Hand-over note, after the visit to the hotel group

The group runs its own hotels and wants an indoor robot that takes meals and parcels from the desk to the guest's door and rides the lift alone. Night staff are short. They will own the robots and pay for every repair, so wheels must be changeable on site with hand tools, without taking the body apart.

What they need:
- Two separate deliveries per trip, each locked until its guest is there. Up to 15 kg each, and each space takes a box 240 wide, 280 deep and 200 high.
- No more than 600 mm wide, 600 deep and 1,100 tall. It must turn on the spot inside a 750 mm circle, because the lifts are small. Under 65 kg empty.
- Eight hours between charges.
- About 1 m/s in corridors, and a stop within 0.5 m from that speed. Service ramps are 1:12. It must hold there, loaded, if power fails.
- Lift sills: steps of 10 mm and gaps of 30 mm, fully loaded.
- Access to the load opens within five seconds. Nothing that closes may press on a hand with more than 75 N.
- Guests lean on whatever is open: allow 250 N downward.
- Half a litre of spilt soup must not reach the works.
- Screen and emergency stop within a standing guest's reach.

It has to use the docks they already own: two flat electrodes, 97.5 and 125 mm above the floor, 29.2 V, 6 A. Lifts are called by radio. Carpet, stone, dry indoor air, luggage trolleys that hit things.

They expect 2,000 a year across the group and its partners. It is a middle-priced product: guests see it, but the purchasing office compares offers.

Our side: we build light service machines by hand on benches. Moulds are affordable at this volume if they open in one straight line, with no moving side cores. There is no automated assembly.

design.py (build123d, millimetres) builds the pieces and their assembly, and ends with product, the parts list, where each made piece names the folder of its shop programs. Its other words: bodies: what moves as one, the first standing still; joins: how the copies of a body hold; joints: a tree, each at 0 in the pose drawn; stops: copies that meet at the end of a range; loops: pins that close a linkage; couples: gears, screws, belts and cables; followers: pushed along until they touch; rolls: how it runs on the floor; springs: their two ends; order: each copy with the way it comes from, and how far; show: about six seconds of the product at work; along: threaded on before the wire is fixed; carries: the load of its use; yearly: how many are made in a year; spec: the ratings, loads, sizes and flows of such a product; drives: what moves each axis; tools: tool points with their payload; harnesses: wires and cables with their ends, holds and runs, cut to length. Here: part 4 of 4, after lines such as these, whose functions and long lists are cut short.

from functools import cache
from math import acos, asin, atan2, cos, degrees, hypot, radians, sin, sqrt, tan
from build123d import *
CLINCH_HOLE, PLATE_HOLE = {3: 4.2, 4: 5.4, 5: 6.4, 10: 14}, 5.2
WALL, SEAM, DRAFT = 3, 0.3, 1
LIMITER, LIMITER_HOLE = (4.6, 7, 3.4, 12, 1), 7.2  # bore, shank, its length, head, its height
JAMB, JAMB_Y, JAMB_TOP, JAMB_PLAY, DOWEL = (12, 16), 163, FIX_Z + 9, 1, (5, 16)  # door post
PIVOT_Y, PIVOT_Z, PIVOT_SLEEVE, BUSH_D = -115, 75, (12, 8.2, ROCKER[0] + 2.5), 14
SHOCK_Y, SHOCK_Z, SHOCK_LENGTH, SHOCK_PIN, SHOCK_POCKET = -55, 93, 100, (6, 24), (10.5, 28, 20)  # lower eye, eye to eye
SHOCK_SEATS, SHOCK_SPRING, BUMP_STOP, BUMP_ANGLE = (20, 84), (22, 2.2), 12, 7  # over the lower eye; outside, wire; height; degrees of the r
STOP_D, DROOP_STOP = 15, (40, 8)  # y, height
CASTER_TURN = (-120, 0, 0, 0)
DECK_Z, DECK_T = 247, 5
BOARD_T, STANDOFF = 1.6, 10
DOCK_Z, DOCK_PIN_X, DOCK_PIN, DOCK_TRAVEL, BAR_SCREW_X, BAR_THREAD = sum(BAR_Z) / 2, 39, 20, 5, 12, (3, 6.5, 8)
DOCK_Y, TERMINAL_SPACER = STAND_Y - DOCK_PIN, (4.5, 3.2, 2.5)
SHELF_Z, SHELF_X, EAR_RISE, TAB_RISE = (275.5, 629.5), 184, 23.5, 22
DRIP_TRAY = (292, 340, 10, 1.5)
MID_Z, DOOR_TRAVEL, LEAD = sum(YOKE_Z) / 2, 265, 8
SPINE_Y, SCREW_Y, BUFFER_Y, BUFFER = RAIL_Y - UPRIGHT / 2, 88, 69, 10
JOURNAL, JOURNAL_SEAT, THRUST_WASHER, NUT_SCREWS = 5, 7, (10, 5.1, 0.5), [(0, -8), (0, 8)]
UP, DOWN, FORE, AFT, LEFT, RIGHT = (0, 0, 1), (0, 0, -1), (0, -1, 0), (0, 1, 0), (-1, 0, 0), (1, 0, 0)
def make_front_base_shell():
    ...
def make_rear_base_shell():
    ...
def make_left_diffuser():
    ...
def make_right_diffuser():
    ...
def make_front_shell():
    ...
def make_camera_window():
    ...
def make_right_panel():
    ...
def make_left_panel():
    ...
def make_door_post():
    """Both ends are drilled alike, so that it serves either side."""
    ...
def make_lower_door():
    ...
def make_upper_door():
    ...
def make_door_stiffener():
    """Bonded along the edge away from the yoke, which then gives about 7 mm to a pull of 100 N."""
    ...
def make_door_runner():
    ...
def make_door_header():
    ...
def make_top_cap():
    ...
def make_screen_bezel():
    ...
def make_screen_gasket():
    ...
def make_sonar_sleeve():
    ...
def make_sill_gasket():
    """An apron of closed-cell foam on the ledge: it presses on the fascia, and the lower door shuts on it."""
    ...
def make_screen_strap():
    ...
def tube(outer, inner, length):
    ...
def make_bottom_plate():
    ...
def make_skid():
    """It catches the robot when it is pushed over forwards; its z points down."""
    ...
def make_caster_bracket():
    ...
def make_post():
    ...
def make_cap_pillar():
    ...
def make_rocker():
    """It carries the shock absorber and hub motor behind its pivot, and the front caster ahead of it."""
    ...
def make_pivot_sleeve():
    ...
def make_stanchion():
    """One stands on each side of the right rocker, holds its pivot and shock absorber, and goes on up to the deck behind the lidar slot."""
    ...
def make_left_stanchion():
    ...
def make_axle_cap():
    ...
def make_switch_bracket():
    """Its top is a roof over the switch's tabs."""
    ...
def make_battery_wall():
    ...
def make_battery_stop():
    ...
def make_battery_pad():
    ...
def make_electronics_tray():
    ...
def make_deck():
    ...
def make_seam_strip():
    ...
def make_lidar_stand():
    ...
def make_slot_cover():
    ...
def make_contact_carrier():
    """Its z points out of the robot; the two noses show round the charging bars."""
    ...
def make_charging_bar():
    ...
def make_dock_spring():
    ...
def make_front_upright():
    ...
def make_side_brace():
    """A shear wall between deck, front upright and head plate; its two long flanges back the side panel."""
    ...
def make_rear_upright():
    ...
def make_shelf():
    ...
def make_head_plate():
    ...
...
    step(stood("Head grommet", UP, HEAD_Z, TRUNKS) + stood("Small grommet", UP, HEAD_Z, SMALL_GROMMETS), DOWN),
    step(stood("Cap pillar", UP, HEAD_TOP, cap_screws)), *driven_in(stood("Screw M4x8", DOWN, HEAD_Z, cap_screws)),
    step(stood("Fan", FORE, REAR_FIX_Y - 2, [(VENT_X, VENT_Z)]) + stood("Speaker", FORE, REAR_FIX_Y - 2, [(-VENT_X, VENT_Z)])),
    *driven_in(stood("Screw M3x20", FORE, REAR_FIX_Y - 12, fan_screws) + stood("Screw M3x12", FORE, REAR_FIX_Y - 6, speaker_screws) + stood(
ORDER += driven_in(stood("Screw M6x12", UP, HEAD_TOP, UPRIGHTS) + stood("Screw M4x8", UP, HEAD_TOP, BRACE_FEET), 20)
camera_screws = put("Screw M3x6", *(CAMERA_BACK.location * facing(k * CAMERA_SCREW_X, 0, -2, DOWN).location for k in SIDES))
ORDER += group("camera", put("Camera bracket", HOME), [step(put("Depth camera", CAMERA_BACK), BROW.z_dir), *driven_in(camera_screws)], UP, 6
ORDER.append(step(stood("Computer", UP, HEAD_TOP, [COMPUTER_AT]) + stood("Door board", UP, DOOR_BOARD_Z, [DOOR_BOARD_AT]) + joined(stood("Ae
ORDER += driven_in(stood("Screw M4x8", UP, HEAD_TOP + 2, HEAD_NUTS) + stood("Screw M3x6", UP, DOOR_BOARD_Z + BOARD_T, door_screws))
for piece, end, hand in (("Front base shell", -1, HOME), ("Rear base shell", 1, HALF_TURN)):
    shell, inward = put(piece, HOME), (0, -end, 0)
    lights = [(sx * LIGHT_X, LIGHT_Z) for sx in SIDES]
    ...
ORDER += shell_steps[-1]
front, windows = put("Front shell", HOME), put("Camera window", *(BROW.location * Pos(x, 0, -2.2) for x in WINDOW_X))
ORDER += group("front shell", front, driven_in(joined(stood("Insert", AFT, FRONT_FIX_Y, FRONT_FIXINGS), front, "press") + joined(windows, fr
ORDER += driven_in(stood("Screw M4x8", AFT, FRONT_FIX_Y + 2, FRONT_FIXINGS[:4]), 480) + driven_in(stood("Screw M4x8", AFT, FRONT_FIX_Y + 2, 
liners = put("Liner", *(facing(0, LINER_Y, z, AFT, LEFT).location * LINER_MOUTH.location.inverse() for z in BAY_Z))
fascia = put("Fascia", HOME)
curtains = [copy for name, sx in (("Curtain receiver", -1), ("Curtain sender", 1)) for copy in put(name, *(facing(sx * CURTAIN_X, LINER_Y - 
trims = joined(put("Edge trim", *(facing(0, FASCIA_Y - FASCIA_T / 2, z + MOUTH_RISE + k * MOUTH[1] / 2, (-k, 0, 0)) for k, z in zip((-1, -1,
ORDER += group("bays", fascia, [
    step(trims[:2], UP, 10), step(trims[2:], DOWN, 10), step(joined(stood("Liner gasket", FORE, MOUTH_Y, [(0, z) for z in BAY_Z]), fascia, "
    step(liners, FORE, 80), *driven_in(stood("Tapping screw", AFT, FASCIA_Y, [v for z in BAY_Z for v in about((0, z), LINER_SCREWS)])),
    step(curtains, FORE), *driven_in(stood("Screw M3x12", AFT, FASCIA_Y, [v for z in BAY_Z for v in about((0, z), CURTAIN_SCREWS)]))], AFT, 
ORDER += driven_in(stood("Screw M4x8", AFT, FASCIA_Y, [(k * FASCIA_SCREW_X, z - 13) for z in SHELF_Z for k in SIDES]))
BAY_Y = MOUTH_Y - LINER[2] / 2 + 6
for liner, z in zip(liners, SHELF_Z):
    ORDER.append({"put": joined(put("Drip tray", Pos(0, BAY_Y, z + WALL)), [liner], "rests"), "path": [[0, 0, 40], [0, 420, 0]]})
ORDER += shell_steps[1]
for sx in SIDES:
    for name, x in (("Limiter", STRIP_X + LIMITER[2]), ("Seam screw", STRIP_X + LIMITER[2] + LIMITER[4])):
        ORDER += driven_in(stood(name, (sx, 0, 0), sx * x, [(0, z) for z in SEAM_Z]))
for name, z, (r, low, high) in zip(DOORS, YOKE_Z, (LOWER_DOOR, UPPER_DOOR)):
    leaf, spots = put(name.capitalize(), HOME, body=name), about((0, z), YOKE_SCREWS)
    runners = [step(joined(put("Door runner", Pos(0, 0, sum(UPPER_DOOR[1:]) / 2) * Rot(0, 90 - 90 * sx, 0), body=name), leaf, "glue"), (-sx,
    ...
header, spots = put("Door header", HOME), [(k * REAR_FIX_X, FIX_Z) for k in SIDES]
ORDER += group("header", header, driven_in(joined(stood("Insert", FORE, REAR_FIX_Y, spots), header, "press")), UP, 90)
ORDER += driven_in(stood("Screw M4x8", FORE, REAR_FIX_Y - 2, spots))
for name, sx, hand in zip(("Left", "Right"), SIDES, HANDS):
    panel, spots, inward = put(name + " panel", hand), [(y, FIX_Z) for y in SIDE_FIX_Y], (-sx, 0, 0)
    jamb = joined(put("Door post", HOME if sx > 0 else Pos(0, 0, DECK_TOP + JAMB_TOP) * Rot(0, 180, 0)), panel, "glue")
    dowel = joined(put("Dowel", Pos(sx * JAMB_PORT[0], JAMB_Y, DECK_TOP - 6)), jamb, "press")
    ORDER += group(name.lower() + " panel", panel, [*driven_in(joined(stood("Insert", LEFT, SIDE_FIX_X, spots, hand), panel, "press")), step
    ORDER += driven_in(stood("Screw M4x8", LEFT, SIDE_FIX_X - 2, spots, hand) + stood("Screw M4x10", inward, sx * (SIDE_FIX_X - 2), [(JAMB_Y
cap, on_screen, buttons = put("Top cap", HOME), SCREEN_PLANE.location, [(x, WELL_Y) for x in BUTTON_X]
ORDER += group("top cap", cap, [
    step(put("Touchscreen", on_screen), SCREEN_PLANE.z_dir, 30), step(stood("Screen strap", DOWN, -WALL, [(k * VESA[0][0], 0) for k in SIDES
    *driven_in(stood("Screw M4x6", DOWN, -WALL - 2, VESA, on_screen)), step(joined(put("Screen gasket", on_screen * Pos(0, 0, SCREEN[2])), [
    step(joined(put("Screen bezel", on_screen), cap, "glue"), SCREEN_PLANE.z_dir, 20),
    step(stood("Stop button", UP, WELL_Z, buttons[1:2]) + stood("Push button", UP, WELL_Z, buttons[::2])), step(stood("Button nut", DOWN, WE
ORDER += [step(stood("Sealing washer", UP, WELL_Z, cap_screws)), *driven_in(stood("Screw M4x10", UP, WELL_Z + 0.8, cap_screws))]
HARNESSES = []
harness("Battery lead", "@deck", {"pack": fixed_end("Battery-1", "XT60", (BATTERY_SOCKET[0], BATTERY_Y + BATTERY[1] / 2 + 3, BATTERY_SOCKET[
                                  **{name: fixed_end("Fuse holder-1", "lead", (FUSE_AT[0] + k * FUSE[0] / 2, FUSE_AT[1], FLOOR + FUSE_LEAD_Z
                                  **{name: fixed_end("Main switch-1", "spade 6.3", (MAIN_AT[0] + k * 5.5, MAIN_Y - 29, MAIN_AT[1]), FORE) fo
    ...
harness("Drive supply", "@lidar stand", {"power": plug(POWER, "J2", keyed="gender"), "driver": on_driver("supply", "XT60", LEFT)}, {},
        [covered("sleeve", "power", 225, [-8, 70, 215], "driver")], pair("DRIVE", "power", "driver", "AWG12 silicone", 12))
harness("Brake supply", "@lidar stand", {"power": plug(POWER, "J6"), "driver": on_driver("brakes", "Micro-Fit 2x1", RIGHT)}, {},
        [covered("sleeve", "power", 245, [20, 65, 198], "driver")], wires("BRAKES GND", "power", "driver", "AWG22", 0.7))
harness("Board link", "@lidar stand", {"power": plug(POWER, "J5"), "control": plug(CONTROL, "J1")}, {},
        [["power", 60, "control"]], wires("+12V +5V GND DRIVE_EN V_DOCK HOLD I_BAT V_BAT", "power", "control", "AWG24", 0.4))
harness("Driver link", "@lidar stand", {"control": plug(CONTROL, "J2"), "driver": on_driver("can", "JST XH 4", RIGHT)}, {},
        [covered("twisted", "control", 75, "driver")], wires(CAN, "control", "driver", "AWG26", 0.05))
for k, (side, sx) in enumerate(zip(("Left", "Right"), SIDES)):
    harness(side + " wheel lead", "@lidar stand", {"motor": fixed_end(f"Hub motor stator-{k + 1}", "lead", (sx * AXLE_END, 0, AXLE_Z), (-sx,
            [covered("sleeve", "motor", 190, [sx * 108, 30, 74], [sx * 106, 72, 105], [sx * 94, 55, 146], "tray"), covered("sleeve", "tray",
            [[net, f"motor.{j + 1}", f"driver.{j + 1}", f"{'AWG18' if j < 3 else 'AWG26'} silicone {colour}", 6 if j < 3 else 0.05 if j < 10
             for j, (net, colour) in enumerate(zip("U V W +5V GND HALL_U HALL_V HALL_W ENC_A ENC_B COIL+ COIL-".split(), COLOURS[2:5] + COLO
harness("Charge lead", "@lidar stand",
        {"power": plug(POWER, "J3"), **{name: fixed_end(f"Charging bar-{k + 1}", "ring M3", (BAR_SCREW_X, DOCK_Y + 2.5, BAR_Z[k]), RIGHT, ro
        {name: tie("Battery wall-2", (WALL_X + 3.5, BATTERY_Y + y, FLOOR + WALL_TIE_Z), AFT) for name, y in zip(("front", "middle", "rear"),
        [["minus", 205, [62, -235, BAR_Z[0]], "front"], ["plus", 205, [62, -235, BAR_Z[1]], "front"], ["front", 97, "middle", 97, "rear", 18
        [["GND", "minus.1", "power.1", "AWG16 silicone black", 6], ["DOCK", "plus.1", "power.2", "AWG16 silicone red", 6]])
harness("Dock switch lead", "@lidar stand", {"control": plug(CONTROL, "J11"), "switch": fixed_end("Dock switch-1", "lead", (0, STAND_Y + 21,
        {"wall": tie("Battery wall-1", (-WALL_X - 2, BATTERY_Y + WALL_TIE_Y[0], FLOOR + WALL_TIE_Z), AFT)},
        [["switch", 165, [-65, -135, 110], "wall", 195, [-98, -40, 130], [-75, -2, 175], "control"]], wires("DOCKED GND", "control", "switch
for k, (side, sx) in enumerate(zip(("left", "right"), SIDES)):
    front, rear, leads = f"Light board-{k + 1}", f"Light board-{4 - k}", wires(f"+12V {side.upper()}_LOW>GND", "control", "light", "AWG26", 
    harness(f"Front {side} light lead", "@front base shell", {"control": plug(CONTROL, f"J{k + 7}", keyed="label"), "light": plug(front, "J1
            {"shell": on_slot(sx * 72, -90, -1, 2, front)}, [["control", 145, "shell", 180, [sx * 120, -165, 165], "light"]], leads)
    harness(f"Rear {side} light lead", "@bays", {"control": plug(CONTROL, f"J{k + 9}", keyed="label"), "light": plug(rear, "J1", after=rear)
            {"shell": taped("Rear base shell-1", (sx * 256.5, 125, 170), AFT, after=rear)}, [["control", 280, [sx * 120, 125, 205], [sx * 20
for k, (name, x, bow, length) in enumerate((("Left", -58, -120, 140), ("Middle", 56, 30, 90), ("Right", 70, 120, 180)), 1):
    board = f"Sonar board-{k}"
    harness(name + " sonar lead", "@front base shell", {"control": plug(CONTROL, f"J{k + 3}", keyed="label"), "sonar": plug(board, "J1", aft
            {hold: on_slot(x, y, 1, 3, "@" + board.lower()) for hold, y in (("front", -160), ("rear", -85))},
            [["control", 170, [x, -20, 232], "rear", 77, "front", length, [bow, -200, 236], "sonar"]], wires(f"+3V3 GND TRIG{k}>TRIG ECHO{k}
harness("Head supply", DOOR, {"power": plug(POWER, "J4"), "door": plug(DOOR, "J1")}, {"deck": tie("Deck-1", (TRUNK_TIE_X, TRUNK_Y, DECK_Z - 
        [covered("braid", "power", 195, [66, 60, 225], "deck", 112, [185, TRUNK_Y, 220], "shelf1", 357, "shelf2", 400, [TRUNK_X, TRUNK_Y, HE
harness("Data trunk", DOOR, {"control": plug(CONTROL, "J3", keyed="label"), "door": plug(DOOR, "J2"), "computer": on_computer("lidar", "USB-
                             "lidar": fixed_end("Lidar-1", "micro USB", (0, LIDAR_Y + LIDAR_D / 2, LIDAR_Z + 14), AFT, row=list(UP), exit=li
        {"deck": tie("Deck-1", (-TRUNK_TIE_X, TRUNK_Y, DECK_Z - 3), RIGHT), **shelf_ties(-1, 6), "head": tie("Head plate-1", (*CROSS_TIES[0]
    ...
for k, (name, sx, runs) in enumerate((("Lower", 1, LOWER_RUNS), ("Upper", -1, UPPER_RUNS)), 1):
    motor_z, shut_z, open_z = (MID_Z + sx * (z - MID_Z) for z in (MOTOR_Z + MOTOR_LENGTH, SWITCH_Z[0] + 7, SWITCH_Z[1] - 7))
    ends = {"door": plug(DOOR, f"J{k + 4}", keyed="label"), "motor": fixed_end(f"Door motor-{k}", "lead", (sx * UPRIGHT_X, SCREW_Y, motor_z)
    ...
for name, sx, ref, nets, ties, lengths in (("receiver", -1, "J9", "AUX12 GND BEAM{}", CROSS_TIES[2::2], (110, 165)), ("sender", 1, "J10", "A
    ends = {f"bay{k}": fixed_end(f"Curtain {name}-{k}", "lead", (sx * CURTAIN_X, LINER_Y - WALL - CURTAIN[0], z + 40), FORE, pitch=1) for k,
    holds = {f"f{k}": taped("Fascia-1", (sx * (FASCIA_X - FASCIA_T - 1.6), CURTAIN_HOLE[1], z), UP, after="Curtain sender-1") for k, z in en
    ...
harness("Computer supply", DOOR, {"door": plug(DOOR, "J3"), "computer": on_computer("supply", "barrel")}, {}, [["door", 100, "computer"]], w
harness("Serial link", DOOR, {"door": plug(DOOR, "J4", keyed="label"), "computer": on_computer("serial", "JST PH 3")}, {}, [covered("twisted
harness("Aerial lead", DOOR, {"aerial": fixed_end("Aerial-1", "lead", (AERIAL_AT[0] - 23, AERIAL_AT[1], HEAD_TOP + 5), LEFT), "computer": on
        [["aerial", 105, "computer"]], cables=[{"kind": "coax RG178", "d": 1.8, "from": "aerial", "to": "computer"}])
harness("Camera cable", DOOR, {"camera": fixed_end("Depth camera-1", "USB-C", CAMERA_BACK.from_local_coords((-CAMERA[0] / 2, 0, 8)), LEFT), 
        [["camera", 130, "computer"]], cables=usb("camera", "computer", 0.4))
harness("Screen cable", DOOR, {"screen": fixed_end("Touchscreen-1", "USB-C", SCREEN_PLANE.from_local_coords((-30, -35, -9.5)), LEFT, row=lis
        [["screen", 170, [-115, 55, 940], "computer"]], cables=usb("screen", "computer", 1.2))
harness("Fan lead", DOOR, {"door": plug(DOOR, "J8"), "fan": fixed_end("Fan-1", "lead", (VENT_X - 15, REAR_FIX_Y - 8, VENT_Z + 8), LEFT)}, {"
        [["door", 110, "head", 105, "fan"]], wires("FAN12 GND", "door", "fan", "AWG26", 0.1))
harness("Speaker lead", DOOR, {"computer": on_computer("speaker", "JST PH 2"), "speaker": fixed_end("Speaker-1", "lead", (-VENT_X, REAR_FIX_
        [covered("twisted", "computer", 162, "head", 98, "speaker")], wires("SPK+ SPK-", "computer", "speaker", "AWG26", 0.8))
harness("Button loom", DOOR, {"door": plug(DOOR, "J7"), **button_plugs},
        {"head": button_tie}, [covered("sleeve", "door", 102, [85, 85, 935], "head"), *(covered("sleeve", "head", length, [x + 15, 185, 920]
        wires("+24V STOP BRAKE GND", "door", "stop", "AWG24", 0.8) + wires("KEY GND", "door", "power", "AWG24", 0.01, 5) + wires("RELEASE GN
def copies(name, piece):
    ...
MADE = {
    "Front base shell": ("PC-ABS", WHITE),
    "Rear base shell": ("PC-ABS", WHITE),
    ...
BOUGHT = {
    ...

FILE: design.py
    "Lock nut M8": {"bought": "ISO7040 M8"},
    "Sealing washer": {"bought": "NYLON M4"},
    "Dowel": {"bought": "ISO2338 5x16"},
    "Shock pin": {"bought": "ISO2338 6x24"},
    "Standoff": {"bought": "STANDOFF M3x10"},
    "Clinch nut": {"bought": "CLINCH M4"},
    "Clinch nut M5": {"bought": "CLINCH M5"},
    "Insert": {"bought": "INSERT M4x6"},
    "Tapping screw": {"bought": "TAPPING 2.9x9.5"},
    "Set screw": {"bought": "ISO4026 M4x6"},
    "Rail screw": {"bought": "ISO4762 M3x10"},
    "Screw M3x6": {"bought": "ISO7380 M3x6"},
    "Screw M3x8": {"bought": "ISO7380 M3x8"},
    "Screw M3x12": {"bought": "ISO7380 M3x12"},
    "Screw M3x20": {"bought": "ISO7380 M3x20"},
    "Screw M4x6": {"bought": "ISO7380 M4x6"},
    "Screw M4x8": {"bought": "ISO7380 M4x8"},
    "Screw M4x10": {"bought": "ISO7380 M4x10"},
    "Screw M4x25": {"bought": "ISO7380 M4x25"},
    "Screw M5x8": {"bought": "ISO7380 M5x8"},
    "Screw M5x10": {"bought": "ISO7380 M5x10"},
    "Screw M5x16": {"bought": "ISO7380 M5x16"},
    "Screw M6x12": {"bought": "ISO7380 M6x12"},
    "Screw M6x20": {"bought": "ISO7380 M6x20"},
    "Screw M8x20": {"bought": "ISO7380 M8x20"},
    "Screw M8x45": {"bought": "ISO7380 M8x45"},
    "Seam screw": {"bought": "ISO7380 M4x10", "finish": "blackened steel"},
}

if __name__ == "__main__":
    assembly = Compound(children=[
        *copies("Front base shell", make_front_base_shell()),  # Front base shell
        *copies("Rear base shell", make_rear_base_shell()),  # Rear base shell
        *copies("Front shell", make_front_shell()),  # Front shell
        *copies("Left panel", make_left_panel()),  # Left panel
        *copies("Right panel", make_right_panel()),  # Right panel
        *copies("Door post", make_door_post()),  # Door post
        *copies("Door runner", make_door_runner()),  # Door runner
        *copies("Door stiffener", make_door_stiffener()),  # Door stiffener
        *copies("Top cap", make_top_cap()),  # Top cap
        *copies("Door header", make_door_header()),  # Door header
        *copies("Lower door", make_lower_door()),  # Lower door
        *copies("Upper door", make_upper_door()),  # Upper door
        *copies("Screen bezel", make_screen_bezel()),  # Screen bezel
        *copies("Left diffuser", make_left_diffuser()),  # Left diffuser
        *copies("Right diffuser", make_right_diffuser()),  # Right diffuser
        *copies("Camera window", make_camera_window()),  # Camera window
        *copies("Sonar sleeve", make_sonar_sleeve()),  # Sonar sleeve
        *copies("Sill gasket", make_sill_gasket()),  # Sill gasket
        *copies("Liner gasket", make_liner_gasket()),  # Liner gasket
        *copies("Liner", make_liner()),  # Liner
        *copies("Drip tray", make_drip_tray()),  # Drip tray
        *copies("Bottom plate", make_bottom_plate()),  # Bottom plate
        *copies("Caster bracket", make_caster_bracket()),  # Caster bracket
        *copies("Skid", make_skid()),  # Skid
        *copies("Post", make_post()),  # Post
        *copies("Stanchion", make_stanchion()),  # Stanchion
        *copies("Left stanchion", make_left_stanchion()),  # Left stanchion
        *copies("Pivot sleeve", make_pivot_sleeve()),  # Pivot sleeve
        *copies("Rocker", make_rocker()),  # Rocker
        *copies("Axle cap", make_axle_cap()),  # Axle cap
        *copies("Switch bracket", make_switch_bracket()),  # Switch bracket
        *copies("Side brace", make_side_brace()),  # Side brace
        *copies("Edge trim", make_edge_trim()),  # Edge trim
        *copies("Screen gasket", make_screen_gasket()),  # Screen gasket
        *copies("Battery wall", make_battery_wall()),  # Battery wall
        *copies("Battery stop", make_battery_stop()),  # Battery stop
        *copies("Battery pad", make_battery_pad()),  # Battery pad
        *copies("Electronics tray", make_electronics_tray()),  # Electronics tray
        *copies("Deck", make_deck()),  # Deck
        *copies("Seam strip", make_seam_strip()),  # Seam strip
        *copies("Lidar stand", make_lidar_stand()),  # Lidar stand
        *copies("Slot cover", make_slot_cover()),  # Slot cover
        *copies("Contact carrier", make_contact_carrier()),  # Contact carrier
        *copies("Charging bar", make_charging_bar()),  # Charging bar
        *copies("Dock spring", make_dock_spring()),  # Dock spring
        *copies("Front upright", make_front_upright()),  # Front upright
        *copies("Rear upright", make_rear_upright()),  # Rear upright
        *copies("Shelf", make_shelf()),  # Shelf
        *copies("Head plate", make_head_plate()),  # Head plate
        *copies("Fascia", make_fascia()),  # Fascia
        *copies("Door yoke", make_door_yoke()),  # Door yoke
        *copies("Nut bracket", make_nut_bracket()),  # Nut bracket
        *copies("Switch flag", make_switch_flag()),  # Switch flag
        *copies("End bracket", make_end_bracket()),  # End bracket
        *copies("Motor bracket", make_motor_bracket()),  # Motor bracket
        *copies("Cap pillar", make_cap_pillar()),  # Cap pillar
        *copies("Camera bracket", make_camera_bracket()),  # Camera bracket
        *copies("Screen strap", make_screen_strap()),  # Screen strap
        *copies("Power board", make_power_board()),  # Power board
        *copies("Control board", make_control_board()),  # Control board
        *copies("Door board", make_door_board()),  # Door board
        *copies("Light board", make_light_board()),  # Light board
        *copies("Sonar board", make_sonar_board()),  # Sonar board
        *copies("Hub motor stator", make_hub_stator()),  # Hub motor stator
        *copies("Hub motor rotor", make_hub_rotor()),  # Hub motor rotor
        *copies("Shock body", make_shock_body()),  # Shock body
        *copies("Shock rod", make_shock_rod()),  # Shock rod
        *copies("Shock spring", make_shock_spring()),  # Shock spring
        *copies("Bump stop", tube(16, 6, BUMP_STOP)),  # Bump stop
        *copies("Caster stem", make_caster_stem()),  # Caster stem
        *copies("Caster fork", make_caster_fork()),  # Caster fork
        *copies("Caster wheel", make_caster_wheel()),  # Caster wheel
        *copies("Battery", make_battery()),  # Battery
        *copies("Servo driver", make_servo_driver()),  # Servo driver
        *copies("Computer", make_computer()),  # Computer
        *copies("Lidar", make_lidar()),  # Lidar
        *copies("Depth camera", make_depth_camera()),  # Depth camera
        *copies("Touchscreen", make_touchscreen()),  # Touchscreen
        *copies("Ultrasonic transducer", make_transducer()),  # Ultrasonic transducer
        *copies("Dock switch", make_dock_switch()),  # Dock switch
        *copies("Dock plunger", make_dock_plunger()),  # Dock plunger
        *copies("Door rail", make_rail()),  # Door rail
        *copies("Door carriage", make_carriage()),  # Door carriage
        *copies("Lead screw", make_lead_screw()),  # Lead screw
        *copies("Lead nut", make_lead_nut()),  # Lead nut
        *copies("Door motor", make_door_motor()),  # Door motor
        *copies("Door motor shaft", make_door_motor_shaft()),  # Door motor shaft
        *copies("Door buffer", buffer(10, BUFFER)),  # Door buffer
        *copies("End switch", make_end_switch()),  # End switch
        *copies("Stop button", make_stop_button()),  # Stop button
        *copies("Push button", make_push_button()),  # Push button
        *copies("Button nut", thin_nut(16, 19, 3)),  # Button nut
        *copies("Fan", make_fan()),  # Fan
        *copies("Speaker", make_speaker()),  # Speaker
        *copies("Aerial", make_aerial()),  # Aerial
        *copies("Coupling", make_coupling()),  # Coupling
        *copies("Thrust washer", tube(*THRUST_WASHER)),  # Thrust washer
        *copies("Droop stop", buffer(STOP_D, DROOP_STOP[1])),  # Droop stop
        *copies("Main switch", make_main_switch()),  # Main switch
        *copies("Fuse holder", make_fuse_holder()),  # Fuse holder
        *copies("Tie saddle", make_tie_saddle()),  # Tie saddle
        *copies("Limiter", flanged(*LIMITER)),  # Limiter
        *copies("Curtain sender", make_curtain_strip(-1)),  # Curtain sender
        *copies("Curtain receiver", make_curtain_strip()),  # Curtain receiver
        *copies("Switch nut", thin_nut(8, 13, 4)),  # Switch nut
        *copies("Terminal spacer", tube(*TERMINAL_SPACER)),  # Terminal spacer
        *copies("Tie mount", make_tie_mount()),  # Tie mount
        *copies("Pivot bush", flanged(PIVOT_SLEEVE[0] + 0.06, BUSH_D + 0.06, 9, 20, 1)),  # Pivot bush
        *copies("Screw bush", flanged(JOURNAL + 0.03, JOURNAL_SEAT + 0.06, 4, 11, 1)),  # Screw bush
        *copies("Deck grommet", grommet(23, 28, DECK_T)),  # Deck grommet
        *copies("Head grommet", grommet(23, 28, 2)),  # Head grommet
        *copies("Small grommet", grommet(12, 16, 2)),  # Small grommet
        *copies("Shoulder screw", make_shoulder_screw()),  # Shoulder screw
        *copies("Caster nut", flanged(10, CLINCH_HOLE[10], 2.2, 17.4, 7.5)),  # Caster nut
        *copies("Lock nut M3", lock_nut(3)),  # Lock nut M3
        *copies("Lock nut M4", lock_nut(4)),  # Lock nut M4
        *copies("Lock nut M5", lock_nut(5)),  # Lock nut M5
        *copies("Lock nut M8", lock_nut(8)),  # Lock nut M8
        *copies("Sealing washer", tube(9, 4.3, 0.8)),  # Sealing washer
        *copies("Dowel", dowel_pin(*DOWEL)),  # Dowel
        *copies("Shock pin", dowel_pin(*SHOCK_PIN)),  # Shock pin
        *copies("Standoff", tube(CLINCH_HOLE[3], 3, STANDOFF)),  # Standoff
        *copies("Clinch nut", flanged(4, CLINCH_HOLE[4], 0.9, 7.9, 2)),  # Clinch nut
        *copies("Clinch nut M5", flanged(5, CLINCH_HOLE[5], 0.9, 8.7, 2)),  # Clinch nut M5
        *copies("Insert", flanged(4, 5, 6, 5, 0)),  # Insert
        *copies("Tapping screw", make_tapping_screw()),  # Tapping screw
        *copies("Set screw", make_set_screw()),  # Set screw
        *copies("Rail screw", cap_screw(3, 10, 5.5, 3, 2.5)),  # Rail screw
        *copies("Screw M3x6", button_screw(3, 6)),  # Screw M3x6
        *copies("Screw M3x8", button_screw(3, 8)),  # Screw M3x8
        *copies("Screw M3x12", button_screw(3, 12)),  # Screw M3x12
        *copies("Screw M3x20", button_screw(3, 20)),  # Screw M3x20
        *copies("Screw M4x6", button_screw(4, 6)),  # Screw M4x6
        *copies("Screw M4x8", button_screw(4, 8)),  # Screw M4x8
        *copies("Screw M4x10", button_screw(4, 10)),  # Screw M4x10
        *copies("Screw M4x25", button_screw(4, 25)),  # Screw M4x25
        *copies("Screw M5x8", button_screw(5, 8)),  # Screw M5x8
        *copies("Screw M5x10", button_screw(5, 10)),  # Screw M5x10
        *copies("Screw M5x16", button_screw(5, 16)),  # Screw M5x16
        *copies("Screw M6x12", button_screw(6, 12)),  # Screw M6x12
        *copies("Screw M6x20", button_screw(6, 20)),  # Screw M6x20
        *copies("Screw M8x20", button_screw(8, 20)),  # Screw M8x20
        *copies("Screw M8x45", button_screw(8, 45)),  # Screw M8x45
        *copies("Seam screw", button_screw(4, 10)),  # Seam screw
    ])

product = {
    "name": "Hotel delivery robot",
    "yearly": 2000,
    "pieces": {name: {"folder": name.lower().replace(" ", "_"), "material": material, "finish": finish} for name, (material, finish) in MADE.items()} | BOUGHT,
    "bodies": BODIES,
    "joins": JOINS,
    "joints": JOINTS,
    "stops": STOPS,
    "loops": LOOPS,
    "springs": SPRINGS,
    "couples": COUPLES,
    "followers": [{"joint": "dock plunger", "between": ["Dock plunger-1", "Contact carrier-1"], "toward": -1}],
    "drives": DRIVES,
    "rolls": {"along": list(FORE), "wheels": [["left wheel", "Hub motor rotor-1"], ["right wheel", "Hub motor rotor-2"],
                                              *([f"{name} caster", f"Caster wheel-{k + 1}"] for k, name in enumerate(CASTER_NAMES) if not CASTER_TURN[k])]},
    "tools": [{"on": f"Drip tray-{k + 1}", "at": [0, BAY_Y, z + WALL + DRIP_TRAY[3]], "payload_kg": 15} for k, z in enumerate(SHELF_Z)],
    "carries": [{"on": ["Drip tray-1"], "newtons": 150}, {"on": ["Drip tray-2"], "newtons": 150}],  # the load stands on the trays' floors, which lie flat on liner and shelf, not on their rims
    "harnesses": HARNESSES,
    "order": ORDER,
    "show": [
        {"light": True, "seconds": 0.3},
        {"move": {"roll": 60, "front left swivel": -CASTER_TURN[0]}, "seconds": 0.5},
        {"move": {"roll": 500, "front left caster": 790}, "seconds": 1.3},
        {"move": {"upper door": -DOOR_TRAVEL}, "seconds": 1},
        {"move": {"upper door": 0}, "seconds": 0.8},
        {"move": {"lower door": DOOR_TRAVEL}, "seconds": 1},
        {"move": {"lower door": 0}, "seconds": 0.8},
        {"move": {"roll": 700, "front left caster": 1150}, "seconds": 0.7},
        {"move": {"dock contacts": DOCK_TRAVEL - 1}, "seconds": 0.3},
    ],
    "spec": {"size": [541, 530, 983], "grams": 55000, "volts": 25.6, "watts": 64, "run_hours": 8},
}
